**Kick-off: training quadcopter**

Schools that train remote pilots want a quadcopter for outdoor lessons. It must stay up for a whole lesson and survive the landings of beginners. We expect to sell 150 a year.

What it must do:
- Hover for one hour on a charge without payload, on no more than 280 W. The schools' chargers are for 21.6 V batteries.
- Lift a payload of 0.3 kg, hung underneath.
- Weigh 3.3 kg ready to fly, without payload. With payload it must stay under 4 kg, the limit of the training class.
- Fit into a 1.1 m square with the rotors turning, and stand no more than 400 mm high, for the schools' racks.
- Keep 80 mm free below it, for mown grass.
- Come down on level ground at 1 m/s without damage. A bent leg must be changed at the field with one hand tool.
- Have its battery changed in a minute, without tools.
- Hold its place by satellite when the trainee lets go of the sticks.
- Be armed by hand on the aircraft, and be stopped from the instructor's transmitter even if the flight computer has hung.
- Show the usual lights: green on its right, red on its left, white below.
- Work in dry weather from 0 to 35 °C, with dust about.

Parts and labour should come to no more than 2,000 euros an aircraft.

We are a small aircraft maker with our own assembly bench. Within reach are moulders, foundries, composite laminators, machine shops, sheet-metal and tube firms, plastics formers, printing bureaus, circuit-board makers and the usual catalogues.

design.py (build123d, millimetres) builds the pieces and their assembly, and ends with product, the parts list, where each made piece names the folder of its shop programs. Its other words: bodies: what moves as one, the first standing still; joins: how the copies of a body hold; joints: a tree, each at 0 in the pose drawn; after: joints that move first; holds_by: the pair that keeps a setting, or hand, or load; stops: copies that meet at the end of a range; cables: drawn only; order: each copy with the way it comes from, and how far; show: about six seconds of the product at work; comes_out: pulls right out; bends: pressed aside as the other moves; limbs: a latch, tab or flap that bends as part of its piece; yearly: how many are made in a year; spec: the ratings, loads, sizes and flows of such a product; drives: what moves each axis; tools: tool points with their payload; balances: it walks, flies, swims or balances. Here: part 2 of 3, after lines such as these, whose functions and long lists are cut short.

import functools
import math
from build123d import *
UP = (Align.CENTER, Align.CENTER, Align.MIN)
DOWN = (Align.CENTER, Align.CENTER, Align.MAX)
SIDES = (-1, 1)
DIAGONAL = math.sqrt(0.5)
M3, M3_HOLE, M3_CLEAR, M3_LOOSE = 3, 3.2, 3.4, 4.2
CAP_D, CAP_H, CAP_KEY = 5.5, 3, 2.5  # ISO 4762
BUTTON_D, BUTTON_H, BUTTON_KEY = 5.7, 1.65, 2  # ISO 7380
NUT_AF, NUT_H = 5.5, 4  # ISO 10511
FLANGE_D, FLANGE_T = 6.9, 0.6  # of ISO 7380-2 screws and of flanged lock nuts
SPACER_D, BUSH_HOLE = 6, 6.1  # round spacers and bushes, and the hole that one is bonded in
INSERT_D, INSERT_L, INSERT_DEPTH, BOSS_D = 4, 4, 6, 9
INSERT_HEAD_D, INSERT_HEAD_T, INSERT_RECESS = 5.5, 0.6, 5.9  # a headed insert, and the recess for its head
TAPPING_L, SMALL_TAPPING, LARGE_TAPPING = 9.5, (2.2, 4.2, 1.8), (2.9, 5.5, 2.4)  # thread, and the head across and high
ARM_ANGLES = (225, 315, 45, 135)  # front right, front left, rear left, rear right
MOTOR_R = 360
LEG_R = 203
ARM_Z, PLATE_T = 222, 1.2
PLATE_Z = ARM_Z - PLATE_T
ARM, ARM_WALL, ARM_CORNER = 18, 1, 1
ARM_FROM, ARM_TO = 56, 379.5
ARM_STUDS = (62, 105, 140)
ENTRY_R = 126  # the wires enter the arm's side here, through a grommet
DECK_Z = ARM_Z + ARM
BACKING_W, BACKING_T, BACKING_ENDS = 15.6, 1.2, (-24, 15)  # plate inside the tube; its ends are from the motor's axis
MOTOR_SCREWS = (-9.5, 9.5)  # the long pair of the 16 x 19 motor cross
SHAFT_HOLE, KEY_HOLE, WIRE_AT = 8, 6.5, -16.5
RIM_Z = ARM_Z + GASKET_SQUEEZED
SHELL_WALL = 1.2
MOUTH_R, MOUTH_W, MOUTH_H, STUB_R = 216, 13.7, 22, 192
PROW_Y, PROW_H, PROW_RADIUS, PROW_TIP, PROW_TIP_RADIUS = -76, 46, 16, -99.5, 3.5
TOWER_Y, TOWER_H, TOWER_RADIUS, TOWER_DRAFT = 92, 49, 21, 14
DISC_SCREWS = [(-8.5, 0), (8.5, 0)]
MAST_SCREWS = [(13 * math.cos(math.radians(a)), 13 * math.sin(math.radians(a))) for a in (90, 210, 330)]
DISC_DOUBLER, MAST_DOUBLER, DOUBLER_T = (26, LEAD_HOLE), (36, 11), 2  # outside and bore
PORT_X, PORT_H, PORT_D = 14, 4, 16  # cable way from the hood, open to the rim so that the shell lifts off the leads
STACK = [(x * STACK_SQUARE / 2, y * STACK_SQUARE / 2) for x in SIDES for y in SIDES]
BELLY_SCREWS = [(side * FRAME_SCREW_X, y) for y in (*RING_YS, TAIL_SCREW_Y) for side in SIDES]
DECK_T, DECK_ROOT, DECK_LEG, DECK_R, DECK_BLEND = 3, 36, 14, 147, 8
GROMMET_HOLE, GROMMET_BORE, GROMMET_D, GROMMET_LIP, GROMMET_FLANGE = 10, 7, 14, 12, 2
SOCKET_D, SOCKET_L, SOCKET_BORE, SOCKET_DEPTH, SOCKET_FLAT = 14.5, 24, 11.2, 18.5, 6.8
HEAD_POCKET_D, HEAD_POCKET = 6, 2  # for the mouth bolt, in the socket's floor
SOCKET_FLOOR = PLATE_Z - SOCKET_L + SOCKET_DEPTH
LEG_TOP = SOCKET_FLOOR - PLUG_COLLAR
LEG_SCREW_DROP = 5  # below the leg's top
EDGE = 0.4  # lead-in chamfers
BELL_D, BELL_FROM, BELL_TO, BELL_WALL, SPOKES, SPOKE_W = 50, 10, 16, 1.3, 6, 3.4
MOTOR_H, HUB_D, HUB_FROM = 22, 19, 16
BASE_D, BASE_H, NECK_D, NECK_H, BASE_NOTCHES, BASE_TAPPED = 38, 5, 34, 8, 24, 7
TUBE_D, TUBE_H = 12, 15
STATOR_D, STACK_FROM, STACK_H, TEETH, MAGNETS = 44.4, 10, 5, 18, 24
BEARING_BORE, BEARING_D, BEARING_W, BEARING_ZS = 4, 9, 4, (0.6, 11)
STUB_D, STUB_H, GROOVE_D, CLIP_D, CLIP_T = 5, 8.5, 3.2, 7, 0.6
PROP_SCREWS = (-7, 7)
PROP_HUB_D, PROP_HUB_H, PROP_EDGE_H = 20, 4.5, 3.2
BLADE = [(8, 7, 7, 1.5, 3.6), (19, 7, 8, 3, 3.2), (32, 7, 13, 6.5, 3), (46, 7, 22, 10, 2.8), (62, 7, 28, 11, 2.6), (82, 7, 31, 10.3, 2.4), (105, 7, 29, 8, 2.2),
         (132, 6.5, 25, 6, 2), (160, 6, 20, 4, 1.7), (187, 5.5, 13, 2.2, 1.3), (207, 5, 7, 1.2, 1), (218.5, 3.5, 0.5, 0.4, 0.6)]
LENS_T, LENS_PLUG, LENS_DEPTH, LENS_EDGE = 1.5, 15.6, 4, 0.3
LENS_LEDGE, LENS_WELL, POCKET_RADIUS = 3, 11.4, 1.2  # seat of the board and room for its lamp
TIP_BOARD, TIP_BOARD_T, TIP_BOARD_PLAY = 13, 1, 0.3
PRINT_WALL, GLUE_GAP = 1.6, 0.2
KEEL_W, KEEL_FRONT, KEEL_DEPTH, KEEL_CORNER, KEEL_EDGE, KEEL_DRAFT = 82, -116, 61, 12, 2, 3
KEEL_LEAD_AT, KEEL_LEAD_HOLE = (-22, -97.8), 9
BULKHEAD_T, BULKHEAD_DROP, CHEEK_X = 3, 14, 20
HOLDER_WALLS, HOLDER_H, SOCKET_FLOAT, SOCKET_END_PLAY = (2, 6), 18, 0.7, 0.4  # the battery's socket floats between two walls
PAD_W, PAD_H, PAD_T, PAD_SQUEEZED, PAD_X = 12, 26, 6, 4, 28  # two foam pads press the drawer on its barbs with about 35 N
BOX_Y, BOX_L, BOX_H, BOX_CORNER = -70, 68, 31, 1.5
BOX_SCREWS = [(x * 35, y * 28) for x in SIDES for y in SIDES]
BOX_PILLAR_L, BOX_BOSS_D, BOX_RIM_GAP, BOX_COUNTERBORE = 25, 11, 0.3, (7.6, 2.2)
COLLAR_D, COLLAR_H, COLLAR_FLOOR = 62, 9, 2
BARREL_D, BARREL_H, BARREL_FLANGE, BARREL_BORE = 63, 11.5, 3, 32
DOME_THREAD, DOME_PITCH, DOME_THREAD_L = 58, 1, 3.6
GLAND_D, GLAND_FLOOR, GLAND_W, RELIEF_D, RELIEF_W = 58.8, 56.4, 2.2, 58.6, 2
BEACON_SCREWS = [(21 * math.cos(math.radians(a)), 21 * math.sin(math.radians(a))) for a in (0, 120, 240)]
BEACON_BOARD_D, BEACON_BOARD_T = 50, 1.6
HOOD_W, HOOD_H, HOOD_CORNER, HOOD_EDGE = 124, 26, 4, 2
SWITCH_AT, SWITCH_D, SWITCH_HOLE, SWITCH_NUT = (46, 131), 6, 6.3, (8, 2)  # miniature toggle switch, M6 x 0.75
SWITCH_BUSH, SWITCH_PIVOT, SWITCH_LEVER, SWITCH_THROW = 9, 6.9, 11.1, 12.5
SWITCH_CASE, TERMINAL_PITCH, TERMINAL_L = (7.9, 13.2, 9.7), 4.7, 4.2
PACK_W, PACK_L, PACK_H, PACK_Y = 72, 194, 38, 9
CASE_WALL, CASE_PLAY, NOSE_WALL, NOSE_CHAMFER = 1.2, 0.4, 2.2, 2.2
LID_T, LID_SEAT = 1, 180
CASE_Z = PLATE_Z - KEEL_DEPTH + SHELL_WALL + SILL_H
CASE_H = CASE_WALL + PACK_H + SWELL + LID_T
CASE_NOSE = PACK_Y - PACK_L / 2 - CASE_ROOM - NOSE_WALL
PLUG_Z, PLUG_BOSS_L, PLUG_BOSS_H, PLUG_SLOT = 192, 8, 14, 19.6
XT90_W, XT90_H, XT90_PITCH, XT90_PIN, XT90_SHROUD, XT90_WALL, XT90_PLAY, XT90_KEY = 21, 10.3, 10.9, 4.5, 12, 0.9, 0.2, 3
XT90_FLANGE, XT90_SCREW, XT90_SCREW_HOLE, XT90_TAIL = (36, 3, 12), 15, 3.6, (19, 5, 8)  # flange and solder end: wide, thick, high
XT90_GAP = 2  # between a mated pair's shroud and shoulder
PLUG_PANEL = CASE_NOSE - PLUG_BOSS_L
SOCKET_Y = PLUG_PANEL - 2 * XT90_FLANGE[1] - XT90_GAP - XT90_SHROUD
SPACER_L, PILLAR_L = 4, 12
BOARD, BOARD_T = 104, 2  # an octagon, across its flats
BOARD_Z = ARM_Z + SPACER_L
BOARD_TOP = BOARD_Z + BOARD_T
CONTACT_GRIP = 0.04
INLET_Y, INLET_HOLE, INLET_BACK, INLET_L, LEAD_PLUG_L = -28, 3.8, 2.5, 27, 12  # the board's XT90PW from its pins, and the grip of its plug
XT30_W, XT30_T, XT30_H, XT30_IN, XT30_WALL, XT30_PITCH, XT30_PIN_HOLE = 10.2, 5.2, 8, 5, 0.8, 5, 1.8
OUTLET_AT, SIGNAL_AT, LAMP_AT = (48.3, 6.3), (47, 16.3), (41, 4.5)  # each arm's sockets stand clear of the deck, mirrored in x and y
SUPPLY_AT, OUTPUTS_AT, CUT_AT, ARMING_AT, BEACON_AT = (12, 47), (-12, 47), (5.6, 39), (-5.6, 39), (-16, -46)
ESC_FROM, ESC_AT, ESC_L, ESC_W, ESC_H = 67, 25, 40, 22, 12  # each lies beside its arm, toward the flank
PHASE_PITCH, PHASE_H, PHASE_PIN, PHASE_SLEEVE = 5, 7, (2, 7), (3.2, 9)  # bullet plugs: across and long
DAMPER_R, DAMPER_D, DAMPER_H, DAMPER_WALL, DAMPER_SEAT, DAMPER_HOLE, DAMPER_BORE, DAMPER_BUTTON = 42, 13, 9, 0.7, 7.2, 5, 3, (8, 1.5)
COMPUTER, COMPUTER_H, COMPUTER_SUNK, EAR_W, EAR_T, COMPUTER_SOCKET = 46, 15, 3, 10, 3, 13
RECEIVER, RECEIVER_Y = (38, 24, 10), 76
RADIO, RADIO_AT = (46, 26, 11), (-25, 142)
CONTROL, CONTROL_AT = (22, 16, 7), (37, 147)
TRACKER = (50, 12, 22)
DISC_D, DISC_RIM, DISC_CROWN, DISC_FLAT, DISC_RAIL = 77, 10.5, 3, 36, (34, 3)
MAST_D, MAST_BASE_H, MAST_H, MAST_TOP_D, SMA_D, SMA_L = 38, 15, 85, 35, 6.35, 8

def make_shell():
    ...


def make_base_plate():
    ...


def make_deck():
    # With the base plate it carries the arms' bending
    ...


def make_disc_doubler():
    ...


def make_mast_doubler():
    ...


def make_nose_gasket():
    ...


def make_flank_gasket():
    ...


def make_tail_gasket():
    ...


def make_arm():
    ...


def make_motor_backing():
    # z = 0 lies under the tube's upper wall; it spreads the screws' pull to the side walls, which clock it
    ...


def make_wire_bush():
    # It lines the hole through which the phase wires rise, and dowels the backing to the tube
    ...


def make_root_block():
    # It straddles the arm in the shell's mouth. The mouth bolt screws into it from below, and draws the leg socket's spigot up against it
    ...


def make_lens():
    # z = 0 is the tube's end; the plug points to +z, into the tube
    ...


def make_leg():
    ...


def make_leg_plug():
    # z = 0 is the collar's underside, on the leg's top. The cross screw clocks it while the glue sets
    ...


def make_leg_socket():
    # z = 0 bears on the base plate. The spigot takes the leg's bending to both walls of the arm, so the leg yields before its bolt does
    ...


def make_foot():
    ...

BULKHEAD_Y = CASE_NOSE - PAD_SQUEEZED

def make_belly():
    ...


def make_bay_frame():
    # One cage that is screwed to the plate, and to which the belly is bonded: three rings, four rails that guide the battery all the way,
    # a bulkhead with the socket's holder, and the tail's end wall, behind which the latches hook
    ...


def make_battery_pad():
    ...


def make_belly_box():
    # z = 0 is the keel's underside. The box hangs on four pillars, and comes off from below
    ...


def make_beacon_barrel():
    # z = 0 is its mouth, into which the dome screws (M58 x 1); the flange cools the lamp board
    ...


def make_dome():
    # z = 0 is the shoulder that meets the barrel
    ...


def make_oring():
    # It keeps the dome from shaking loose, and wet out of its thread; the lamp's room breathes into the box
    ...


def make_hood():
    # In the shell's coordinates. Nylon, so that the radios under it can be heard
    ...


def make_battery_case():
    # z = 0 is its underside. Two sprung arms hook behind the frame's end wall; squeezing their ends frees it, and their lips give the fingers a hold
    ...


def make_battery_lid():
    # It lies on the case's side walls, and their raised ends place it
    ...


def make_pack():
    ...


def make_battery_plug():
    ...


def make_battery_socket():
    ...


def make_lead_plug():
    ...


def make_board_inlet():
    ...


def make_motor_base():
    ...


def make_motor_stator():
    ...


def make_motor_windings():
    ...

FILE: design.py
def make_motor_bell():
    outer, inner, hub = BELL_D / 2, STATOR_D / 2, HUB_D / 2
    with BuildPart() as bell:
        with BuildSketch(Plane.XZ):
            Polygon((BEARING_BORE / 2, TUBE_H), (2.8, TUBE_H), (2.8, HUB_FROM), (hub, HUB_FROM), (hub, 18.5), (inner, BELL_TO), (outer - BELL_WALL, BELL_TO - 1),
                    (outer - BELL_WALL, BELL_FROM), (outer, BELL_FROM), (outer, BELL_TO), (inner, BELL_TO + 1.2), (hub, 20.5), (hub, MOTOR_H), (BEARING_BORE / 2, MOTOR_H), align=None)
        revolve()
        with BuildSketch(Plane.XY.offset(TUBE_H)) as windows:
            Circle(inner - 0.3)
            Circle(hub + 0.5, mode=Mode.SUBTRACT)
            with PolarLocations(0, SPOKES // 2, 15):
                for angle in (0, 60, 120):
                    Rectangle(BELL_D, SPOKE_W, rotation=angle, mode=Mode.SUBTRACT)
            fillet(windows.vertices(), 0.8)
        extrude(amount=MOTOR_H, mode=Mode.SUBTRACT)
        with Locations(*[(x, 0) for x in PROP_SCREWS]):
            Cylinder(M3 / 2, MOTOR_H, align=UP, mode=Mode.SUBTRACT)
    return bell.part


def make_motor_magnets():
    with BuildPart() as ring:
        with BuildSketch(Plane.XY.offset(STACK_FROM)):
            Circle(BELL_D / 2 - BELL_WALL)
            Circle(STATOR_D / 2 + 0.3, mode=Mode.SUBTRACT)
            with PolarLocations(STATOR_D / 2, MAGNETS):
                Rectangle(2.6, 1, mode=Mode.SUBTRACT)
        extrude(amount=STACK_H)
    return ring.part


def make_motor_shaft():
    with BuildPart() as shaft:
        with Locations((0, 0, MOTOR_H)):
            Cylinder(BEARING_BORE / 2, MOTOR_H + 1.2, align=DOWN)
            Cylinder(STUB_D / 2, STUB_H, align=UP)  # centres the propeller
        chamfer(shaft.edges().group_by(Axis.Z)[-1], EDGE)
        with BuildSketch():
            Circle(BEARING_BORE)
            Circle(GROOVE_D / 2, mode=Mode.SUBTRACT)
        extrude(amount=CLIP_T, mode=Mode.SUBTRACT)
    return shaft.part


def make_motor_clip():
    with BuildPart() as clip:
        with BuildSketch():
            Circle(CLIP_D / 2 - 0.3)
            Circle(GROOVE_D / 2, mode=Mode.SUBTRACT)
            Polygon((0, 0), (CLIP_D, -CLIP_D), (CLIP_D, CLIP_D), align=None, mode=Mode.SUBTRACT)
        extrude(amount=CLIP_T)
    return clip.part


def bush(outside, bore, length, align=UP):
    with BuildPart() as ring:
        Cylinder(outside / 2, length, align=align)
        Cylinder(bore / 2, length, align=align, mode=Mode.SUBTRACT)
    return ring.part


def make_motor_bearing():
    return bush(BEARING_D, BEARING_BORE, BEARING_W)


def propeller(hand):
    """Two blades on a hub whose underside is z = 0. hand is 1 if it turns anticlockwise, seen from above."""
    with BuildPart() as blade:
        for r, ahead, behind, drop, thick in BLADE:
            nose, tail = Vector(hand * ahead, PROP_EDGE_H), Vector(-hand * behind, PROP_EDGE_H - drop)
            camber = 0.035 * (ahead + behind) * min(max(r - 20, 0) / 40, 1)
            at = lambda part, side: nose + (tail - nose) * part + Vector(0, 4 * camber * part * (1 - part) + side * thick)
            with BuildSketch(Plane.YZ.offset(r)):
                with BuildLine():
                    Bezier(at(1, 0.08), at(0.5, 0.6), at(0, 0.75), nose)
                    Bezier(nose, at(0, -0.75), at(0.5, -0.6), at(1, -0.08))
                    Line(at(1, -0.08), at(1, 0.08))
                make_face()
        loft()
    with BuildPart() as prop:
        with PolarLocations(0, 2):
            add(blade.part)
        Cylinder(PROP_HUB_D / 2 + 0.5, 2 * PROP_HUB_H, align=UP, mode=Mode.SUBTRACT)
        with BuildSketch():
            SlotOverall(PROP_HUB_D + 6, PROP_HUB_D - 4)
        extrude(amount=PROP_HUB_H)
        Cylinder(STUB_D / 2 + 0.03, PROP_HUB_H, align=UP, mode=Mode.SUBTRACT)
        with Locations(*[(x, 0) for x in PROP_SCREWS]):
            Cylinder(M3_HOLE / 2, PROP_HUB_H, align=UP, mode=Mode.SUBTRACT)
    return prop.part


def make_anticlockwise_propeller():
    return propeller(1)


def make_clockwise_propeller():
    # Neighbours turn opposite ways, so that their torques cancel and it can fly
    return propeller(-1)


# ---------------------------------------------------------------- boards

def make_power_board():
    with BuildPart() as board:
        with BuildSketch():
            RegularPolygon(BOARD / 2, 8, major_radius=False, rotation=22.5)
            with Locations(*STACK):
                Circle(M3_HOLE / 2, mode=Mode.SUBTRACT)
            with GridLocations(2 * OUTLET_AT[0], 2 * OUTLET_AT[1], 2, 2):
                with GridLocations(1, XT30_PITCH, 1, 2):
                    Circle(XT30_PIN_HOLE / 2, mode=Mode.SUBTRACT)
            with Locations(*[(side * XT90_PITCH / 2, INLET_Y) for side in SIDES]):
                Circle(INLET_HOLE / 2, mode=Mode.SUBTRACT)
        extrude(amount=BOARD_T)
    return board.part


def make_tip_board():
    with BuildPart() as board:
        with BuildSketch():
            RectangleRounded(TIP_BOARD, TIP_BOARD, POCKET_RADIUS)
        extrude(amount=TIP_BOARD_T)
    return board.part


BEACON_HOLES = [(x, -y) for x, y in BEACON_SCREWS]  # the board faces down


def make_beacon_board():
    with BuildPart() as board:
        with BuildSketch():
            Circle(BEACON_BOARD_D / 2)
            with Locations(*BEACON_HOLES):
                Circle(M3_HOLE / 2, mode=Mode.SUBTRACT)
        extrude(amount=BEACON_BOARD_T)
    return board.part


# ---------------------------------------------------------------- bought electronics

def module(size, *sockets):
    """A cased module that stands on z = 0, with a recess for a plug in the middle of each side that sockets point to."""
    with BuildPart() as case:
        Box(*size, align=UP)
        fillet(case.edges().filter_by(Axis.Z), 2)
        chamfer(case.edges().group_by(Axis.Z)[-1], 0.6)
        for x, y in sockets:
            with Locations((x * size[0] / 2, y * size[1] / 2, size[2] / 2)):
                Box(3 if x else 9, 9 if x else 3, 4, mode=Mode.SUBTRACT)
    return case.part


def make_controller():
    with BuildPart() as controller:
        Box(ESC_L, ESC_W, ESC_H, align=(Align.MIN, Align.CENTER, Align.MIN))
        fillet(controller.edges().filter_by(Axis.X), 1.5)
        with Locations((ESC_L * 0.6, 0, ESC_H)):  # fins of its heat sink
            with GridLocations(1, 3, 1, 6):
                Box(ESC_L * 0.65, 1.6, 2.5, align=DOWN, mode=Mode.SUBTRACT)
        with BuildSketch(Plane.YZ.offset(ESC_L)):  # sockets for the phase plugs
            with Locations((0, PHASE_H)):
                with GridLocations(PHASE_PITCH, 1, 3, 1):
                    Circle((PHASE_PIN[0] - CONTACT_GRIP) / 2)
        extrude(amount=-PHASE_PIN[1] - 0.5, mode=Mode.SUBTRACT)
    return controller.part


def make_phase_plug():
    # z = 0 is the end of its sleeve, against the controller
    with BuildPart() as plug:
        Cylinder(PHASE_PIN[0] / 2, PHASE_PIN[1], align=DOWN)
        chamfer(plug.edges().group_by(Axis.Z)[0], EDGE)
        Cylinder(PHASE_SLEEVE[0] / 2, PHASE_SLEEVE[1], align=UP)
    return plug.part


def xt30_outline(inset=0):
    """The keyed section of an XT30 connector: the minus side is cut off."""
    with BuildSketch(mode=Mode.PRIVATE) as outline:
        Rectangle(XT30_T - 2 * inset, XT30_W - 2 * inset)
        chamfer(outline.vertices().group_by(Axis.Y)[0], 1.6 - 0.6 * inset)
    return outline.sketch


def make_controller_socket():
    with BuildPart() as socket:
        extrude(xt30_outline(), amount=XT30_H - XT30_IN)
        extrude(xt30_outline(XT30_WALL), amount=XT30_H)
    return socket.part


def make_controller_plug():
    # z = 0 is its mouth
    with BuildPart() as plug:
        extrude(xt30_outline(), amount=XT30_IN + XT30_H)
        extrude(xt30_outline(XT30_WALL + CONTACT_GRIP / 2), amount=XT30_IN + 0.5, mode=Mode.SUBTRACT)
    return plug.part


def make_flight_computer():
    # z = 0 is the underside of its ears
    with BuildPart() as computer:
        with BuildSketch(Plane.XY.offset(-COMPUTER_SUNK)):
            RectangleRounded(COMPUTER, COMPUTER, 3)
        extrude(amount=COMPUTER_H)
        chamfer(computer.edges().group_by(Axis.Z)[-1], 1)
        with BuildSketch(Plane.XY.offset(COMPUTER_H - COMPUTER_SUNK)):  # the lid over its inertial sensors
            RectangleRounded(24, 24, 3)
        extrude(amount=2)
        with BuildSketch():
            for angle in (45, 135):
                SlotCenterToCenter(2 * DAMPER_R, EAR_W, rotation=angle)
            with PolarLocations(DAMPER_R, 4, 45):
                Circle(DAMPER_HOLE / 2, mode=Mode.SUBTRACT)
        extrude(amount=EAR_T)
        with PolarLocations(COMPUTER / 2, 4):
            with Locations(*[(0, side * COMPUTER_SOCKET, 5) for side in SIDES]):
                Box(3, 12, 4.5, mode=Mode.SUBTRACT)  # sockets, each for one locking 1.25 mm plug
    return computer.part


def make_damper():
    # A thin hollow ball, buttoned into deck and ear. At 0.4 N/mm, four carry the computer at about 28 Hz, and at 13 Hz sideways
    bore, neck, seat, ball, middle = DAMPER_BORE / 2, DAMPER_HOLE / 2, DAMPER_SEAT / 2, DAMPER_D / 2, DAMPER_H / 2
    button, tip = DAMPER_BUTTON[0] / 2, -DECK_T - DAMPER_BUTTON[1]
    with BuildPart() as damper:
        with BuildSketch(Plane.XZ):
            with BuildLine():
                foot = [(seat, 0), (neck, 0), (neck, -DECK_T), (button, -DECK_T), (neck, tip), (bore, tip), (bore, DAMPER_WALL), (seat, DAMPER_WALL)]
                Polyline(*foot)
                Polyline(*[(r, DAMPER_H - z) for r, z in foot])
                for r, z in ((ball, 0), (ball - DAMPER_WALL, DAMPER_WALL)):
                    ThreePointArc((seat, z), (r, middle), (seat, DAMPER_H - z))
            make_face()
        revolve()
    return damper.part


def make_disc_antenna():
    rail_w, rail_h = DISC_RAIL
    with BuildPart() as disc:
        with BuildSketch(Plane.XZ):
            with BuildLine():
                top = rail_h + DISC_RIM
                Polyline((DISC_FLAT / 2, top + DISC_CROWN), (0, top + DISC_CROWN), (0, rail_h), (DISC_D / 2, rail_h), (DISC_D / 2, top))
                RadiusArc((DISC_D / 2, top), (DISC_FLAT / 2, top + DISC_CROWN), -DISC_D * 2)
            make_face()
        revolve()
        with BuildSketch():
            Circle(DISC_D / 2 - 1)
            Rectangle(rail_w, DISC_D, mode=Mode.INTERSECT)
        extrude(amount=rail_h)
        with Locations(*[(side * DISC_D / 2, 0, top - 1) for side in SIDES]):
            Box(24, 3, DISC_RIM, align=UP, mode=Mode.SUBTRACT)  # slits for its status lights
        with Locations(*DISC_SCREWS):
            Cylinder(M3 / 2, 6, align=UP, mode=Mode.SUBTRACT)
    return disc.part


def make_mast_base():
    with BuildPart() as base:
        Cylinder(MAST_D / 2, MAST_BASE_H, align=UP)
        Cylinder(SMA_D / 2, SMA_L, align=DOWN)  # SMA socket
        with Locations(*MAST_SCREWS):
            Cylinder(M3 / 2, 6, align=UP, mode=Mode.SUBTRACT)
    return base.part


def make_mast_cover():
    with BuildPart() as cover:
        Cone(MAST_D / 2 + 0.2, MAST_TOP_D / 2, MAST_H - MAST_BASE_H, align=UP)
        fillet(cover.edges().group_by(Axis.Z)[-1], 1.2)
    return cover.part


def make_switch_body():
    # z = 0 seats behind the panel
    with BuildPart() as body:
        Box(*SWITCH_CASE, align=DOWN)
        with Locations((0, 0, -SWITCH_CASE[2])):
            with GridLocations(1, TERMINAL_PITCH, 1, 3):
                Box(2, 0.8, TERMINAL_L, align=DOWN)
        Cylinder(SWITCH_D / 2, SWITCH_BUSH, align=UP)
        with Locations((0, 0, SWITCH_PIVOT - 2.2)):
            Cylinder(2.2, SWITCH_BUSH, align=UP, mode=Mode.SUBTRACT)
    return body.part


def make_switch_nut():
    return hexagon(SWITCH_NUT[1], SWITCH_NUT[0], SWITCH_D)


def make_switch_lever():
    with BuildPart() as lever:
        Sphere(2.15)
        Cone(1, 1.45, SWITCH_LEVER, align=UP)
        with Locations((0, 0, SWITCH_LEVER)):
            Sphere(1.5)
    return lever.part


# ---------------------------------------------------------------- standard parts

def screw(length, head_d, head_h, key, edge):
    with BuildPart() as part:
        Cylinder(head_d / 2, head_h, align=UP)
        fillet(part.edges().group_by(Axis.Z)[-1], edge)
        Cylinder(M3 / 2, length, align=DOWN)
        chamfer(part.edges().group_by(Axis.Z)[0], 0.35)
        with BuildSketch(Plane.XY.offset(head_h)):
            RegularPolygon(key / 2, 6, major_radius=False)
        extrude(amount=-0.55 * head_h, mode=Mode.SUBTRACT)
    return part.part


def make_cap_screw(length):
    return screw(length, CAP_D, CAP_H, CAP_KEY, 0.3)


def make_button_screw(length):
    return screw(length, BUTTON_D, BUTTON_H, BUTTON_KEY, 1.4)


def make_flanged_screw(length):
    with BuildPart() as part:
        add(screw(length, BUTTON_D - 0.5, BUTTON_H, BUTTON_KEY, 1))
        Cylinder(FLANGE_D / 2, FLANGE_T, align=UP)
    return part.part


def make_tapping_screw(thread, head_d, head_h):
    with BuildPart() as part:
        Cylinder(head_d / 2, head_h, align=UP)
        fillet(part.edges().group_by(Axis.Z)[-1], 0.7)
        Cylinder(thread / 2, TAPPING_L, align=DOWN)
        chamfer(part.edges().group_by(Axis.Z)[0], 0.8)
    return part.part


def make_stud(length):
    # Self-clinching: its head lies flush in the plate's underside, z = 0
    with BuildPart() as stud:
        Cylinder(M3 / 2, length, align=UP)
        chamfer(stud.edges().group_by(Axis.Z)[-1], 0.35)
    return stud.part


def hexagon(height, flats=NUT_AF, thread=M3):
    with BuildPart() as part:
        with BuildSketch():
            RegularPolygon(flats / 2, 6, major_radius=False)
            Circle(thread / 2, mode=Mode.SUBTRACT)
        extrude(amount=height)
    return part.part


def make_lock_nut():
    with BuildPart() as nut:
        add(hexagon(2.4))
        add(bush(NUT_AF - 0.3, M3, NUT_H))
    return nut.part


def make_shell_nut():
    with BuildPart() as nut:
        add(bush(FLANGE_D, M3, FLANGE_T))
        with Locations((0, 0, FLANGE_T)):
            add(make_lock_nut())
    return nut.part


def make_insert():
    return bush(INSERT_D, M3, INSERT_L, DOWN)


def make_headed_insert():
    # Its head lies flush in the boss and spans the plate's loose hole, so that the screw clamps metal and can't jack it out
    with BuildPart() as insert:
        add(bush(INSERT_D, M3, INSERT_HEAD_T + INSERT_L, DOWN))
        add(bush(INSERT_HEAD_D, M3, INSERT_HEAD_T, DOWN))
    return insert.part


def make_spacer(length):
    return bush(SPACER_D, M3_HOLE, length)


def make_pillar(length):
    return hexagon(length)


def make_grommet():
    # z = 0 is the tube's outer face
    with BuildPart() as grommet:
        Cylinder(GROMMET_D / 2, GROMMET_FLANGE, align=UP)
        fillet(grommet.edges(), 0.8)
        with Locations((0, 0, -ARM_WALL)):
            Cone(GROMMET_HOLE / 2 - EDGE, GROMMET_LIP / 2, GROMMET_FLANGE, align=DOWN)
        Cylinder(GROMMET_HOLE / 2, ARM_WALL, align=DOWN)
        Cylinder(GROMMET_BORE / 2, GROMMET_D, mode=Mode.SUBTRACT)
    return grommet.part


# ---------------------------------------------------------------- places

ARMS = [Rot(0, 0, angle) for angle in ARM_ANGLES]
CORNERS = [(-1, -1), (1, -1), (1, 1), (-1, 1)]  # the arms' signs in x and y
FLANKS = [-x * y for x, y in CORNERS]  # the sign of W toward the aircraft's side
MOTORS = [arm * Pos(MOTOR_R, 0, DECK_Z) for arm in ARMS]
LEGS = [arm * Pos(LEG_R, 0, 0) for arm in ARMS]
TIPS = [arm * Pos(ARM_TO, 0, ARM_Z + ARM / 2) * Rot(0, -90, 0) for arm in ARMS]
FLIP = Rot(180, 0, 0)
DECK_TOP = DECK_Z + DECK_T
INLET_Z = BOARD_TOP + XT90_H / 2
LEAD_PLUG_Y = INLET_Y + INLET_BACK - INLET_L - XT90_GAP - LEAD_PLUG_L
KEEL_Z = PLATE_Z - KEEL_DEPTH
COLLAR_Z = KEEL_Z - BOX_H - COLLAR_H
DOME_Z = COLLAR_Z - BARREL_H
BEACON_Z = COLLAR_Z - BARREL_FLANGE
MOUTH_Z = RIM_Z + MOUTH_H
DISC_Z, MAST_Z = RIM_Z + PROW_H, RIM_Z + TOWER_H
BOX_SEAT_Z = KEEL_Z - BOX_H + BOX_COUNTERBORE[1]
SWITCH_Z = RIM_Z + HOOD_H - PRINT_WALL
TRACKER_Y, TRACKER_Z = BOX_Y + BOX_L / 2 - PRINT_WALL - TRACKER[1] / 2, KEEL_Z - BOX_H + 4

if __name__ == "__main__":
    arm, backing, wire_bush, root_block = make_arm(), make_motor_backing(), make_wire_bush(), make_root_block()
    lens, tip_board, flank_gasket = make_lens(), make_tip_board(), make_flank_gasket()
    leg, leg_plug, leg_socket, foot = make_leg(), make_leg_plug(), make_leg_socket(), make_foot()
    base, stator, windings, bearing = make_motor_base(), make_motor_stator(), make_motor_windings(), make_motor_bearing()
    bell, magnets, shaft, clip = make_motor_bell(), make_motor_magnets(), make_motor_shaft(), make_motor_clip()
    anticlockwise, clockwise = make_anticlockwise_propeller(), make_clockwise_propeller()
    controller, socket, plug, phase_plug = make_controller(), make_controller_socket(), make_controller_plug(), make_phase_plug()
    cap8, cap10, button8, button35 = make_cap_screw(8), make_cap_screw(10), make_button_screw(8), make_button_screw(35)
    flanged6, flanged8, flanged10 = [make_flanged_screw(length) for length in (6, 8, 10)]
    small_tapping, large_tapping, short_stud, long_stud = make_tapping_screw(*SMALL_TAPPING), make_tapping_screw(*LARGE_TAPPING), make_stud(12), make_stud(30)
    nut, shell_nut, insert, grommet, damper, pad = make_lock_nut(), make_shell_nut(), make_insert(), make_grommet(), make_damper(), make_battery_pad()
    headed_insert = make_headed_insert()
    spacer, arm_bush, pillar, box_pillar = make_spacer(SPACER_L), make_spacer(ARM), make_pillar(PILLAR_L), make_pillar(BOX_PILLAR_L)
    assembly = Compound(children=[
        Pos(0, 0, PLATE_Z) * make_base_plate(),  # Base plate-1
        Pos(0, 0, DECK_Z) * make_deck(),  # Deck-1
        Pos(0, 0, RIM_Z) * make_shell(),  # Shell-1
        Pos(0, 0, RIM_Z) * make_hood(),  # Hood-1
        Pos(0, 0, ARM_Z) * Rot(0, 0, 180) * make_nose_gasket(),  # Nose gasket-1
        *[Pos(0, 0, ARM_Z) * Rot(0, 0, side * 90) * flank_gasket for side in SIDES],  # Flank gasket
        Pos(0, 0, ARM_Z) * make_tail_gasket(),  # Tail gasket-1
        *[at * Pos(0, 0, -ARM / 2) * arm for at in MOTORS],  # Arm
        *[at * Pos(r, 0, ARM_Z) * arm_bush for at in ARMS for r in ARM_STUDS],  # Arm bush
        *[at * Pos(ENTRY_R, side * ARM / 2, ARM_Z + ARM / 2) * Rot(-side * 90, 0, 0) * grommet for at, side in zip(ARMS, FLANKS)],  # Grommet
        *[at * Pos(0, 0, -ARM_WALL) * backing for at in MOTORS],  # Motor backing
        *[at * Pos(WIRE_AT, 0, 0) * wire_bush for at in MOTORS],  # Wire bush
        *[at * Pos(0, 0, ARM_Z) * root_block for at in LEGS],  # Root block
        *[at * Pos(r, 0, PLATE_Z) * long_stud for at in ARMS for r in ARM_STUDS],  # Arm stud
        *[at * Pos(r, 0, DECK_TOP) * nut for at in ARMS for r in ARM_STUDS],  # Lock nut
        *[at * Pos(0, 0, SOCKET_FLOOR + HEAD_POCKET) * FLIP * button35 for at in LEGS],  # Mouth bolt
        *[at * Pos(0, 0, MOUTH_Z) * shell_nut for at in LEGS],  # Shell nut
        TIPS[0] * lens,  # Green lens-1
        TIPS[1] * lens,  # Red lens-1
        *[at * lens for at in TIPS[2:]],  # Tail lens
        *[at * Pos(0, 0, LENS_LEDGE + TIP_BOARD_T) * FLIP * tip_board for at in TIPS],  # Tip board
        *[at * Pos(0, 0, PLATE_Z) * leg_socket for at in LEGS],  # Leg socket
        *[at * Pos(0, 0, LEG_TOP) * leg for at in LEGS],  # Leg
        *[at * Pos(0, 0, LEG_TOP) * leg_plug for at in LEGS],  # Leg plug
        *[at * foot for at in LEGS],  # Foot
        *[at * Pos(SOCKET_FLAT, 0, LEG_TOP - LEG_SCREW_DROP) * Rot(0, 90, 0) * cap10 for at in LEGS],  # Leg screw
        *[at * base for at in MOTORS],  # Motor base
        *[at * stator for at in MOTORS],  # Motor stator
        *[at * windings for at in MOTORS],  # Motor windings
        *[at * Pos(0, 0, z) * bearing for at in MOTORS for z in BEARING_ZS],  # Motor bearing
        *[at * bell for at in MOTORS],  # Motor bell
        *[at * magnets for at in MOTORS],  # Motor magnets
        *[at * shaft for at in MOTORS],  # Motor shaft
        *[at * clip for at in MOTORS],  # Motor clip
        *[at * Pos(x, 0, -ARM_WALL - BACKING_T) * FLIP * cap8 for at in MOTORS for x in MOTOR_SCREWS],  # Motor screw
        *[at * Pos(0, 0, MOTOR_H) * anticlockwise for at in MOTORS[0::2]],  # Anticlockwise propeller
        *[at * Pos(0, 0, MOTOR_H) * clockwise for at in MOTORS[1::2]],  # Clockwise propeller
        *[at * Pos(x, 0, MOTOR_H + PROP_HUB_H) * cap10 for at in MOTORS for x in PROP_SCREWS],  # Propeller screw
        *[Pos(x, y, PLATE_Z) * short_stud for x, y in STACK],  # Stack stud
        *[Pos(x, y, ARM_Z) * spacer for x, y in STACK],  # Spacer
        Pos(0, 0, BOARD_Z) * make_power_board(),  # Power board-1
        *[Pos(x, y, BOARD_TOP) * pillar for x, y in STACK],  # Pillar
        *[Pos(x, y, DECK_TOP) * button8 for x, y in STACK],  # Stack screw
        Pos(0, INLET_Y + INLET_BACK, INLET_Z) * Rot(0, 0, 180) * make_board_inlet(),  # Board inlet-1
        Pos(0, LEAD_PLUG_Y, INLET_Z) * make_lead_plug(),  # Lead plug-1
        *[Pos(x * OUTLET_AT[0], y * OUTLET_AT[1], BOARD_TOP) * socket for x, y in CORNERS],  # Controller socket
        *[Pos(x * OUTLET_AT[0], y * OUTLET_AT[1], BOARD_TOP + XT30_H - XT30_IN) * plug for x, y in CORNERS],  # Controller plug
        *[at * Pos(ESC_FROM, side * ESC_AT, ARM_Z) * controller for at, side in zip(ARMS, FLANKS)],  # Speed controller
        *[at * Pos(ESC_FROM + ESC_L, side * ESC_AT + k * PHASE_PITCH, ARM_Z + PHASE_H) * Rot(0, 90, 0) * phase_plug for at, side in zip(ARMS, FLANKS) for k in (-1, 0, 1)],  # Phase plug
        *[at * Pos(DAMPER_R, 0, DECK_TOP) * damper for at in ARMS],  # Damper
        Pos(0, 0, DECK_TOP + DAMPER_H) * make_flight_computer(),  # Flight computer-1
        Pos(0, RECEIVER_Y, ARM_Z) * module(RECEIVER, (1, 0), (-1, 0)),  # Satellite receiver-1
        Pos(*RADIO_AT, ARM_Z) * module(RADIO, (1, 0)),  # Telemetry radio-1
        Pos(*CONTROL_AT, ARM_Z) * module(CONTROL, (-1, 0), (0, -1)),  # Control receiver-1
        Pos(0, PROW_Y, DISC_Z) * make_disc_antenna(),  # Disc antenna-1
        Pos(0, TOWER_Y, MAST_Z) * make_mast_base(),  # Mast base-1
        Pos(0, TOWER_Y, MAST_Z + MAST_BASE_H) * make_mast_cover(),  # Mast cover-1
        Pos(0, PROW_Y, DISC_Z - SHELL_WALL - DOUBLER_T) * make_disc_doubler(),  # Disc doubler-1
        Pos(0, TOWER_Y, MAST_Z - SHELL_WALL - DOUBLER_T) * make_mast_doubler(),  # Mast doubler-1
        *[Pos(x, PROW_Y + y, DISC_Z - SHELL_WALL - DOUBLER_T) * FLIP * button8 for x, y in DISC_SCREWS],  # Disc screw
        *[Pos(x, TOWER_Y + y, MAST_Z - SHELL_WALL - DOUBLER_T) * FLIP * button8 for x, y in MAST_SCREWS],  # Mast screw
        Pos(*SWITCH_AT, SWITCH_Z) * make_switch_body(),  # Arming switch-1
        Pos(*SWITCH_AT, RIM_Z + HOOD_H) * make_switch_nut(),  # Switch nut-1
        Pos(*SWITCH_AT, SWITCH_Z + SWITCH_PIVOT) * make_switch_lever(),  # Switch lever-1
        Pos(0, 0, PLATE_Z) * make_belly(),  # Belly-1
        Pos(0, 0, PLATE_Z) * make_bay_frame(),  # Bay frame-1
        *[Pos(side * PAD_X, BULKHEAD_Y, CASE_Z + CASE_H / 2) * Rot(-90, 0, 0) * pad for side in SIDES],  # Battery pad
        *[Pos(x, y, PLATE_Z) * headed_insert for x, y in BELLY_SCREWS],  # Frame insert
        *[Pos(x, y, ARM_Z) * flanged6 for x, y in BELLY_SCREWS],  # Belly screw
        Pos(0, BOX_Y, KEEL_Z) * make_belly_box(),  # Belly box-1
        *[Pos(x, BOX_Y + y, KEEL_Z - BOX_PILLAR_L) * box_pillar for x, y in BOX_SCREWS],  # Box pillar
        *[Pos(x, BOX_Y + y, KEEL_Z + SHELL_WALL) * flanged8 for x, y in BOX_SCREWS],  # Keel screw
        *[Pos(x, BOX_Y + y, BOX_SEAT_Z) * FLIP * flanged10 for x, y in BOX_SCREWS],  # Box screw
        Pos(0, TRACKER_Y, TRACKER_Z) * module(TRACKER, (0, -1)),  # Tracker-1
        Pos(0, BOX_Y, DOME_Z) * make_beacon_barrel(),  # Beacon barrel-1
        Pos(0, BOX_Y, BEACON_Z) * FLIP * make_beacon_board(),  # Beacon board-1
        *[Pos(x, BOX_Y + y, COLLAR_Z) * FLIP * insert for x, y in BEACON_SCREWS],  # Beacon insert
        *[Pos(x, BOX_Y + y, BEACON_Z - BEACON_BOARD_T) * FLIP * button8 for x, y in BEACON_SCREWS],  # Beacon screw

        Pos(0, BOX_Y, DOME_Z + GLAND_W / 2) * make_oring(),  # Dome seal-1
        Pos(0, BOX_Y, DOME_Z) * make_dome(),  # Dome-1
        Pos(0, SOCKET_Y, PLUG_Z) * Rot(0, 180, 0) * make_battery_socket(),  # Battery socket-1
        *[Pos(side * XT90_SCREW, SOCKET_Y + XT90_FLANGE[1] + SOCKET_END_PLAY + HOLDER_WALLS[0], PLUG_Z) * Rot(-90, 0, 0) * small_tapping for side in SIDES],  # Socket screw
        Pos(0, 0, CASE_Z) * make_battery_case(),  # Battery case-1
        Pos(0, PACK_Y, CASE_Z + CASE_H - LID_T) * make_battery_lid(),  # Battery lid-1
        Pos(0, PACK_Y, CASE_Z + CASE_WALL) * make_pack(),  # Battery pack-1
        Pos(0, PLUG_PANEL, PLUG_Z) * FLIP * make_battery_plug(),  # Battery plug-1
        *[Pos(side * XT90_SCREW, PLUG_PANEL - XT90_FLANGE[1], PLUG_Z) * Rot(90, 0, 0) * large_tapping for side in SIDES],  # Plug screw
    ])


# ---------------------------------------------------------------- harness

PX, NX, PY, NY, PZ, NZ = [1, 0, 0], [-1, 0, 0], [0, 1, 0], [0, -1, 0], [0, 0, 1], [0, 0, -1]
ARM_LINE = ARM_Z + ARM / 2
SOCKET_TOP = BOARD_TOP + 4  # of the power board's upright signal sockets
PORT_LINE = DECK_TOP + DAMPER_H + 5  # height of the flight computer's sockets
CORE_D, PHASE_D, SUPPLY_D, MAIN_D = 1.1, 2.2, 2.8, 5.5  # 28, 18, 16 and 10 AWG
PAD_PITCH, TIP_PADS = 3.6, 3.5  # of a lamp board's two pads, and their place off a tip board's centre
PIN_PITCH = 1.25  # of the locking signal plugs
PAST_BUSHES = -6  # the wires' line beside the bush and the spigot in an arm, across from their entry
RECEIVER_LINE = ARM_Z + RECEIVER[2] / 2
PORT_OUT = COMPUTER / 2 - 1.5


def lead(d, colour, *stops, body="frame"):
    return {"d": d, "finish": f"{colour} rubber", "through": [[body, list(point), list(way)] for point, way in stops]}


def pair(*stops, first=CORE_D + 0.1, last=CORE_D + 0.1):
    """A thin lead's two supply cores. A stop is a point, a heading and the direction from the black core to the red; first and last are their pitch at the ends."""
    pitches = [first, *[CORE_D + 0.1] * (len(stops) - 2), last]
    return [lead(CORE_D, colour, *[([round(v + side * pitch / 2 * b, 3) for v, b in zip(point, beside)], way) for (point, way, beside), pitch in zip(stops, pitches)])
            for side, colour in zip(SIDES, ("black", "red"))]


def lying(beside, *stops):
    return [(*stop, beside) for stop in stops]


def turned(angle, point):
    c, s = math.cos(math.radians(angle)), math.sin(math.radians(angle))
    return [round(c * point[0] - s * point[1], 3), round(s * point[0] + c * point[1], 3), point[2]]


def arch(start, end):
    """Up out of a socket, and down on to a pad; the bow is the slack for unplugging."""
    run = (end[0] - start[0], end[1] - start[1], 0)
    return [(start, PZ), ((start[0] + run[0] / 2, start[1] + run[1] / 2, round(start[2] + math.hypot(*run) / 2, 1)), run), (end, NZ)]


def arm_leads(angle, corner, flank):
    """Supply and signal of one controller, its three phase wires, and the tip light's lead; all as R, W toward the flank, and height."""
    on_arm = lambda *stops: [[turned(angle, (r, flank * w, z)) for r, w, z in stop] for stop in stops]
    on_board = lambda x, y, z: ((x + y) * DIAGONAL, (x - y) * DIAGONAL, z)
    pads, tails, hole, rise = ESC_FROM + 4, ESC_FROM + ESC_L + PHASE_SLEEVE[1], MOTOR_R + WIRE_AT, DECK_Z - ARM_WALL - BACKING_T
    leads = []
    for side, colour in zip(SIDES, ("black", "red")):
        pin = corner[1] * side * XT30_PITCH / 2
        leads.append(lead(SUPPLY_D, colour, *on_arm(*arch(on_board(OUTLET_AT[0], OUTLET_AT[1] + pin, BOARD_TOP + 2 * XT30_H), (pads, ESC_AT + 4 - pin, ARM_Z + ESC_H)))))
    leads.append(lead(1.4, "white", *on_arm(*arch(on_board(*SIGNAL_AT, SOCKET_TOP), (pads, ESC_AT - 7, ARM_Z + ESC_H)))))
    # Each wire: its plug, its place in the grommet, its height in the tube and before the last bend, and its place in the wire bush
    for colour, k, (r_in, z_in), z_run, z_bend, (r_up, w_up) in (("red", -1, (-1.3, -0.2), 0.4, -1.5, (-0.8, 1.3)), ("blue", 0, (0, 2), 2.8, -1.5, (-0.8, -1.3)), ("black", 1, (1.3, -0.2), -2, -4.5, (1.5, 0))):
        w, r, z = ESC_AT + k * PHASE_PITCH, ENTRY_R + r_in, ARM_LINE + z_bend
        leads.append(lead(PHASE_D, colour, *on_arm(
            ((tails, w, ARM_Z + PHASE_H), PX), ((r, w - r + tails, ARM_LINE + z_in), NY), ((r, PAST_BUSHES + 8, ARM_LINE + z_in), NY),
            ((r + 8, PAST_BUSHES, ARM_LINE + z_run), PX), ((LEG_R + 8, PAST_BUSHES, ARM_LINE + z_run), PX),
            ((hole + r_up - rise + z, w_up, z), PX), ((hole + r_up, w_up, rise), PZ), ((hole + r_up, w_up, DECK_Z + BASE_H - 1), PZ))))
    gap, low = (ARM / 2 + ESC_AT - ESC_W / 2) / 2, ARM_LINE - 5
    return leads + pair(*on_arm(
        (on_board(*LAMP_AT, SOCKET_TOP), PZ, on_board(0, -flank, 0)), ((37, 19, SOCKET_TOP + 6), (1, -1.4, 0), on_board(1, 0, 0)), ((ESC_FROM - 8, gap, low + 3), PX, PZ), ((tails - 10, gap, low), PX, PZ),
        ((ENTRY_R - 5, 18, low), PX, PZ), ((ENTRY_R, 12, ARM_LINE - 2.4), NY, NX), ((ENTRY_R, 3, ARM_LINE - 2.4), NY, NX),
        *lying(PZ, *[((r, PAST_BUSHES, low), PX) for r in (ENTRY_R + 9, LEG_R + 8, MOTOR_R + 4)], ((ARM_TO - LENS_DEPTH, flank * TIP_PADS, ARM_LINE), PX))), first=2 * PIN_PITCH, last=PAD_PITCH)


def battery_leads(side, colour):
    """From the pack to its plug; and from the floating socket, in three bends that leave it free, up through the hatch to the lead's plug."""
    x, bend = side * XT90_PITCH / 2, 17
    y, z = SOCKET_Y - 3, PLUG_Z + 3
    along, up = round(bend * DIAGONAL), round(bend * (1 - DIAGONAL))
    slope = INLET_Z - z - bend - 2 * up
    return [lead(MAIN_D, colour, ((x, PACK_Y - PACK_L / 2, PLUG_Z), NY), ((x, PLUG_PANEL + XT90_TAIL[1], PLUG_Z), NY), body="battery"),
            lead(MAIN_D, colour, ((x, y, z), PZ), ((x, y + bend, z + bend), PY), ((x, y + bend + along, z + bend + up), (0, 1, 1)),
                 ((x, y + bend + along + slope, INLET_Z - up), (0, 1, 1)), ((x, y + bend + 2 * along + slope, INLET_Z), PY), ((x, LEAD_PLUG_Y, INLET_Z), PY))]


def port_way(x, z):
    """From under the hood, through the port in the shell."""
    return lying(PZ, *[((PORT_X + x, y, RIM_Z + PORT_H + z), NY) for y in (126, 110)])


def tail_socket(x, y):
    """Over the satellite receiver, and down into a socket at the power board's tail."""
    return lying(NX, ((x, y + 8, SOCKET_TOP + 8), NY), ((x, y, SOCKET_TOP), NZ))


def side_socket(side, y):
    """Over the deck's rear leg, and in a slack bow into the flight computer's side."""
    out = 42 - y / 2
    return lying(PZ, ((side * out, 40, PORT_LINE + 2), (side * 0.3, -1, 0)), ((side * out, y + 12, PORT_LINE), (-side * 0.3, -1, 0)), ((side * PORT_OUT, y, PORT_LINE), (-side, 0, 0)))


def stack_way(x, y):
    """From the power board's tail, in a slack bow, to the flight computer's rear."""
    socket = math.copysign(COMPUTER_SOCKET, x)
    return [((x, y, SOCKET_TOP), PZ), ((socket, y + 2, PORT_LINE - 12), PZ), ((socket, y - 10, PORT_LINE), NY), ((socket, PORT_OUT, PORT_LINE), NY)]


def keel_way(side):
    """From a loop that lets the belly box down, through the keel, up in front of the bulkhead and through the hatch."""
    x, y, loop = KEEL_LEAD_AT[0] + side * 1.4, KEEL_LEAD_AT[1] - 2, KEEL_Z - 16 + 2 * side
    return [((side * 28, BOX_Y, loop), NY, PZ), ((side * 14 - 8, BOX_Y - 14, loop), (-1, -0.5, 0) if side > 0 else NY, PZ),
            *lying(PX, ((x, y, KEEL_Z - 3), PZ), ((x, y, CASE_Z), PZ), ((x - 4, y - 1, PLUG_Z - HOLDER_H), PZ), ((x - 4, y - 1, PLATE_Z - BULKHEAD_DROP), PZ),
                   ((x - 4, CASE_NOSE - 2, PLATE_Z - 4), (0, 1, 1)), ((x - 4, CASE_NOSE + 6, PLATE_Z + 4), (0, 1, 1)))]


# Rails. Battery: 21.6 V (25.2 V full), 12 A in hover and 65 A at most, from the 75 A pack and its 80 A fuse through two XT90 pairs and 10 AWG to the power board's shunts.
#   Motor rail: from the shunts through the main switch on the power board, whose transistors charge the controllers' capacitors softly.
#   5 V, 3.5 A: from the fused converter ahead of that switch, for the flight computer (which feeds satellite receiver, radio, tracker and disc antenna).
#   Control receiver: 5 V, 0.1 A, from a fused converter of its own ahead of that switch, through the lead of its cut output.
#   Lamps: 5 V, 0.3 A, from a fused converter of their own, so that a short in their leads puts out nothing else.
# Motors: each has a 30 A controller that is set to 16 A and 5100 rpm at most, fed by an XT30 pair and 16 AWG, and three 18 AWG phase wires with 25 A plugs;
#   the controller senses the rotor and brakes it.
# Signals: the flight computer's four outputs, the light command and the main switch's state pass through the power board; volts and amperes come back on its supply lead.
# Stop: the main switch is on only while the arming switch is forward and the control receiver's cut output is low; neither goes through the flight computer.
#   A latch keeps it off after the battery goes in or the lever goes forward, until the cut is set and released; latch and main switch both ignore gaps of up to 0.3 s in supply or lever contact, but never the cut.
#   Turning rotors are stopped from the transmitter, by that cut; the arming switch is worked with them at rest. Drawing the battery takes all power away.
# The antennas' and the switch's leads let the shell rise far enough for a hand to unplug them.
CABLES = [
    *battery_leads(1, "black"), *battery_leads(-1, "red"),
    *[one for arm in zip(ARM_ANGLES, CORNERS, FLANKS) for one in arm_leads(*arm)],
    lead(2.4, "white", *stack_way(*OUTPUTS_AT)),  # outputs
    *pair(*lying(NX, *stack_way(*SUPPLY_AT)), first=3 * PIN_PITCH),  # 5 V, with volts and amperes
    *pair(*lying(PY, ((0, PROW_Y, DISC_Z), NZ), ((0, PROW_Y, PORT_LINE + 3), NZ)),
          *lying(PZ, ((9, PROW_Y, PORT_LINE - 6), PX), ((30, PROW_Y, PORT_LINE - 7), PX), ((42, PROW_Y + 12, PORT_LINE - 5), PY), ((28, PROW_Y + 28, PORT_LINE - 1), (-1, 0.5, 0)),
                 ((COMPUTER_SOCKET, -PORT_OUT - 9, PORT_LINE), PY), ((COMPUTER_SOCKET, -PORT_OUT, PORT_LINE), PY))),  # disc antenna
    lead(1.8, "brown", ((0, TOWER_Y, MAST_Z - SMA_L), NZ), ((-17, TOWER_Y + 4, DECK_Z), (-1, 0.2, -0.6)), ((-32, TOWER_Y + 4, RECEIVER_LINE + 5), (-1, -0.3, -0.3)),
         ((-42, RECEIVER_Y + 10, RECEIVER_LINE + 1), NY), ((-32, RECEIVER_Y, RECEIVER_LINE), PX), ((1.5 - RECEIVER[0] / 2, RECEIVER_Y, RECEIVER_LINE), PX)),  # mast, coaxial
    *pair(*lying(PZ, ((RECEIVER[0] / 2 - 1.5, RECEIVER_Y, RECEIVER_LINE), PX), ((36, RECEIVER_Y - 10, DECK_TOP + 2), (0.3, -1, 1))), *side_socket(1, -COMPUTER_SOCKET)),  # satellite receiver
    *pair(((RADIO_AT[0] + RADIO[0] / 2 - 1.5, RADIO_AT[1], ARM_Z + RADIO[2] / 2), PX, PZ), *port_way(-4, 1), ((-14, 74, DECK_TOP + 5), (-1, -1.2, 0.5), PZ), *side_socket(-1, COMPUTER_SOCKET)),  # telemetry radio
    lead(CORE_D, "white", *[stop[:2] for stop in (((CONTROL_AT[0] - CONTROL[0] / 2 + 1.5, CONTROL_AT[1], ARM_Z + CONTROL[2] / 2), NX), *port_way(4, 1), *side_socket(1, COMPUTER_SOCKET))]),  # control receiver, signals only
    *pair(((CONTROL_AT[0], CONTROL_AT[1] - CONTROL[1] / 2 + 1.5, ARM_Z + CONTROL[2] / 2), NY, PZ), ((PORT_X + 12, 133, RIM_Z + PORT_H + 3), NX, PZ), *port_way(1.5, 4), *tail_socket(*CUT_AT), last=4 * PIN_PITCH),  # its 5 V and its cut output
    *pair(((SWITCH_AT[0], SWITCH_AT[1] + TERMINAL_PITCH / 2, SWITCH_Z - SWITCH_CASE[2] - TERMINAL_L), NZ, PY), ((SWITCH_AT[0] - 6, SWITCH_AT[1] - 1, ARM_Z + 7), NX, PY),
          ((PORT_X + 8, SWITCH_AT[1] + 5, RIM_Z + PORT_H + 7), NX, PZ), *port_way(-1.5, 4), *tail_socket(*ARMING_AT), first=TERMINAL_PITCH, last=3 * PIN_PITCH),  # arming switch
    *pair(*lying(NX, ((0, BOX_Y, BEACON_Z), PZ), ((0, BOX_Y, BEACON_Z + 12), PZ)), ((16, BOX_Y + 12, KEEL_Z - 16), PX, PZ), *keel_way(1),
          *lying(PX, ((BEACON_AT[0], BEACON_AT[1] - 7, SOCKET_TOP + 7), PY), ((*BEACON_AT, SOCKET_TOP), NZ)), first=PAD_PITCH, last=2 * PIN_PITCH),  # beacon
    *pair(*lying(PZ, ((0, TRACKER_Y - TRACKER[1] / 2 + 1.5, TRACKER_Z + TRACKER[2] / 2), NY), ((-12, BOX_Y + 12, KEEL_Z - 17), NX)), *keel_way(-1),
          *lying(PX, ((-COMPUTER_SOCKET, -42, PORT_LINE), PY), ((-COMPUTER_SOCKET, -PORT_OUT, PORT_LINE), PY))),  # tracker
]


# ---------------------------------------------------------------- product

def copies(name, *numbers):
    return [f"{name}-{n}" for n in numbers]


def every(name, count):
    return copies(name, *range(1, count + 1))


def put(names, way, travel):
    return {"put": names, "from": list(way), "travel": travel}


def tapped(start, end, d=M3, pitch=0.5, male=False):
    return {"male": male, "d": d, "pitch": pitch, "from": list(start), "to": list(end)}


def made(folder, material, finish, **more):
    return {"folder": folder, "material": material, "finish": finish, **more}


def bought(name, material, finish, grams, **more):
    return {"bought": name, "material": material, "finish": finish, "grams": grams, **more}


LAMINATE, ALLOY, STRONG_ALLOY, BLACK, CARBON = "phenolic laminate", "aluminium 6061-T6", "aluminium 7075-T6", "#262628 plastic", "#202022 plastic"
MOTOR = "brushless outrunner motor 4505, 340 KV, 22.2 V, 16 A, shaft 4, magnets N42SH"
MAST = "helical GNSS antenna 38 x 86, SMA, 5 V"
SWITCH = "miniature toggle switch, bush M6 x 0.75, on-off-on, 3 A 30 V"
FOUR = (1, 2, 3, 4)
OUTWARD = {n: turned(angle, PX) for n, angle in zip(FOUR, ARM_ANGLES)}
LENSES = dict(zip(FOUR, ("Green lens-1", "Red lens-1", "Tail lens-1", "Tail lens-2")))
PROPELLERS = dict(zip(FOUR, ("Anticlockwise propeller-1", "Clockwise propeller-1", "Anticlockwise propeller-2", "Clockwise propeller-2")))
STATORS = {n: [f"Motor {part}-{n}" for part in ("base", "stator", "windings")] + copies("Motor bearing", 2 * n - 1, 2 * n) for n in FOUR}
ROTORS = {n: [f"Motor {part}-{n}" for part in ("bell", "magnets", "shaft", "clip")] for n in FOUR}
GASKETS = ["Nose gasket-1", "Flank gasket-1", "Flank gasket-2", "Tail gasket-1"]
THREES = {n: range(3 * n - 2, 3 * n + 1) for n in FOUR}  # an arm's bushes and phase plugs
TAKE_OFF_GRAMS = 3300
THRUST = 20  # newtons a rotor at full throttle


def arm_steps(n):
    return [{"group": f"arm {n}", "steps": [{"put": [f"Arm-{n}"]}, put(copies("Arm bush", *THREES[n]), PZ, 25), put([f"Motor backing-{n}"], OUTWARD[n], 50), put([f"Wire bush-{n}"], PZ, 10),
                                            put([f"Grommet-{n}"], turned(ARM_ANGLES[n - 1], (0, FLANKS[n - 1], 0)), 10)]},
            put([f"@arm {n}"], PZ, 40)]


def motor_steps(n):
    """The wires are drawn in past the spigot, which is in place by then."""
    out, back = OUTWARD[n], [-v for v in OUTWARD[n]]
    return [put(STATORS[n] + ROTORS[n], PZ, 20), put(copies("Motor screw", 2 * n - 1, 2 * n), NZ, 30), put(copies("Phase plug", *THREES[n]), out, 9),
            {"group": f"light {n}", "steps": [{"put": [LENSES[n]]}, put([f"Tip board-{n}"], back, 10)]}, put([f"@light {n}"], out, 15)]


def leg_steps(n):
    return [{"group": f"leg {n}", "steps": [{"put": [f"Leg-{n}"]}, put([f"Leg plug-{n}"], PZ, 20), put([f"Foot-{n}"], NZ, 15)]},
            put([f"@leg {n}"], NZ, 25), put([f"Leg screw-{n}"], OUTWARD[n], 15)]


def spin(turns):
    return {f"rotor {n}": 360 * turns for n in FOUR}


product = {
    "name": "Training quadcopter",
    "yearly": 150,
    "balances": True,
    "pieces": {
        "Shell": made("shell", "PC", CARBON),
        "Base plate": made("base_plate", ALLOY, "black anodised"),
        "Deck": made("deck", ALLOY, "black anodised"),
        "Disc doubler": made("disc_doubler", LAMINATE, BLACK),
        "Mast doubler": made("mast_doubler", LAMINATE, BLACK),
        "Nose gasket": made("nose_gasket", "foam", "black rubber"),
        "Flank gasket": made("flank_gasket", "foam", "black rubber"),
        "Tail gasket": made("tail_gasket", "foam", "black rubber"),
        "Arm": made("arm", "carbon fibre", CARBON),  # half its fibres lengthwise
        "Motor backing": made("motor_backing", ALLOY, "aluminium"),
        "Wire bush": made("wire_bush", "PA6", BLACK),
        "Root block": made("root_block", ALLOY, "black anodised"),
        "Green lens": made("lens", "acrylic", "#35f080 plastic"),
        "Red lens": made("lens", "acrylic", "#ff4a55 plastic"),
        "Tail lens": made("lens", "acrylic", "#38383a plastic"),  # smoked
        "Tip board": made("tip_board", "FR4", "green plastic"),
        "Leg": made("leg", ALLOY, "black anodised"),
        "Leg plug": made("leg_plug", ALLOY, "aluminium"),
        "Leg socket": made("leg_socket", STRONG_ALLOY, "aluminium"),
        "Belly": made("belly", "PC", BLACK),
        "Bay frame": made("bay_frame", "PA12", BLACK),
        "Battery pad": made("battery_pad", "foam", "black rubber"),
        "Belly box": made("belly_box", "PA12", CARBON),
        "Hood": made("hood", "PA12", BLACK),
        "Battery case": made("battery_case", "PA12", BLACK),
        "Battery lid": made("battery_lid", "PC", BLACK),
        "Beacon barrel": made("beacon_barrel", ALLOY, "aluminium", threads=[tapped((0, 0, GLAND_W), (0, 0, BARREL_H - BARREL_FLANGE - RELIEF_W), DOME_THREAD, DOME_PITCH)]),
        "Dome": made("dome", "acrylic", "clear", threads=[tapped((0, 0, GLAND_W), (0, 0, GLAND_W + DOME_THREAD_L), DOME_THREAD, DOME_PITCH, male=True)]),
        "Beacon board": made("beacon_board", "FR4", "white plastic"),
        "Power board": made("power_board", "FR4", "green plastic"),
        "Motor base": bought(MOTOR, "aluminium", "black anodised", 15, threads=[tapped((x, 0, 0), (x, 0, BASE_TAPPED)) for x in MOTOR_SCREWS]),
        "Motor stator": bought(MOTOR, "silicon steel", "#3a403a paint", 25),
        "Motor windings": bought(MOTOR, "copper", "copper", 24),
        "Motor bearing": bought(MOTOR, "steel", "steel", 1),  # 684 ZZ, 4 x 9 x 4
        "Motor bell": bought(MOTOR, "aluminium and steel", "black anodised", 14, threads=[tapped((x, 0, MOTOR_H), (x, 0, HUB_FROM)) for x in PROP_SCREWS]),
        "Motor magnets": bought(MOTOR, "neodymium", "nickel", 7),
        "Motor shaft": bought(MOTOR, "stainless steel", "stainless steel", 3.5),
        "Motor clip": bought(MOTOR, "spring steel", "blackened steel", 0.1),
        "Anticlockwise propeller": bought("carbon propeller 437 x 147, anticlockwise, bore 5", "carbon fibre", CARBON, 30),  # 17.2 x 5.8 inch
        "Clockwise propeller": bought("carbon propeller 437 x 147, clockwise, bore 5", "carbon fibre", CARBON, 30),
        "Speed controller": bought("brushless speed controller 6S 25.2 V 30 A, with current limit and speed governor", "electronics", "#1d3f8a plastic", 20),
        "Controller socket": bought("XT30UPB upright board socket, 30 A", "nylon", "yellow plastic", 1.2),
        "Controller plug": bought("XT30U plug, 30 A", "nylon", "yellow plastic", 1),
        "Phase plug": bought("sleeved bullet plug 2 mm, 25 A", "brass", "black rubber", 0.3),
        "Battery pack": bought("lithium-ion pouch battery pack 6S 21.6 V 13 Ah, 75 A, with protection board, thermistor and 80 A fuse", "lithium-ion cells", "#2a62b8 plastic", 1130),
        "Battery plug": bought("XT90 flanged plug, female, 90 A", "nylon", "yellow plastic", 9),
        "Battery socket": bought("XT90 flanged socket, male, 90 A", "nylon", "yellow plastic", 8),
        "Lead plug": bought("XT90 plug, female, 90 A", "nylon", "yellow plastic", 8),
        "Board inlet": bought("XT90PW board socket, male, 90 A", "nylon", "yellow plastic", 9),
        "Flight computer": bought("flight computer 5 V 2.5 W with gyroscopes, accelerometers, barometer and buzzer", "electronics", "#d86a1c plastic", 50),
        "Damper": bought("hollow silicone damping ball 13 x 9, 25 Shore A, 0.4 N/mm, for 5 mm holes in 3 mm plates", "silicone", "#3a78c8 rubber", 0.5, flexible=True),
        "Satellite receiver": bought("RTK GNSS receiver module 5 V 0.6 W", "electronics", "grey plastic", 18),
        "Telemetry radio": bought("telemetry radio module 5 V 0.5 W with its aerial", "electronics", "grey plastic", 20),
        "Control receiver": bought("radio control receiver 2.4 GHz 5 V 0.2 W, with a switched output", "electronics", "grey plastic", 5),
        "Tracker": bought("identification and tracking module 5 V 0.5 W", "electronics", "grey plastic", 25),
        "Disc antenna": bought("GNSS receiver and compass puck 77 mm, 5 V 0.5 W", "electronics", "#2c2c2e plastic", 49, threads=[tapped((x, y, 0), (x, y, 6)) for x, y in DISC_SCREWS]),
        "Mast base": bought(MAST, "aluminium", "#58585a paint", 25, threads=[tapped((x, y, 0), (x, y, 6)) for x, y in MAST_SCREWS]),
        "Mast cover": bought(MAST, "plastic", "#8e8e90 plastic", 20),
        "Arming switch": bought(SWITCH, "brass and plastic", "blackened steel", 3.2, threads=[tapped((0, 0, 0), (0, 0, SWITCH_BUSH), SWITCH_D, 0.75, male=True)]),
        "Switch nut": bought("thin panel nut M6 x 0.75", "brass", "blackened steel", 0.3, threads=[tapped((0, 0, 0), (0, 0, SWITCH_NUT[1]), SWITCH_D, 0.75)]),
        "Switch lever": bought(SWITCH, "brass", "chrome", 0.9),
        "Foot": bought("soft rubber foot plug for tube 11 x 1", "rubber", "black rubber", 1.6),
        "Grommet": bought("push-in rubber grommet for a 10 mm hole, 10 x 7, 1 mm panel", "rubber", "black rubber", 0.5, flexible=True),
        "Dome seal": {"bought": "ORING 56x1.5"},
        "Spacer": bought("aluminium round spacer M3 x 4, plain, outside 6", "aluminium", "aluminium", 0.22),
        "Arm bush": bought("aluminium round spacer M3 x 18, plain, outside 6", "aluminium", "aluminium", 1),  # takes the stud's squeeze through the tube
        "Pillar": bought("aluminium hexagon pillar M3 x 12, tapped through", "aluminium", "red anodised", 0.6, threads=[tapped((0, 0, 0), (0, 0, PILLAR_L))]),
        "Box pillar": bought("aluminium hexagon pillar M3 x 25, tapped through", "aluminium", "red anodised", 1.3, threads=[tapped((0, 0, 0), (0, 0, BOX_PILLAR_L))]),
        "Lock nut": {"bought": "ISO10511 M3"},
        "Shell nut": bought("flanged nylon-insert lock nut M3", "steel", "blackened steel", 0.6, threads=[tapped((0, 0, 0), (0, 0, FLANGE_T + NUT_H))]),
        "Arm stud": {"bought": "STUD M3x30"},
        "Stack stud": {"bought": "STUD M3x12"},
        "Frame insert": bought("headed, knurled brass heat-set insert M3 x 4.6, head 5.5, for a 4 mm hole", "brass", "brass", 0.27, threads=[tapped((0, 0, 0), (0, 0, -INSERT_HEAD_T - INSERT_L))]),
        "Beacon insert": {"bought": "INSERT M3x4"},
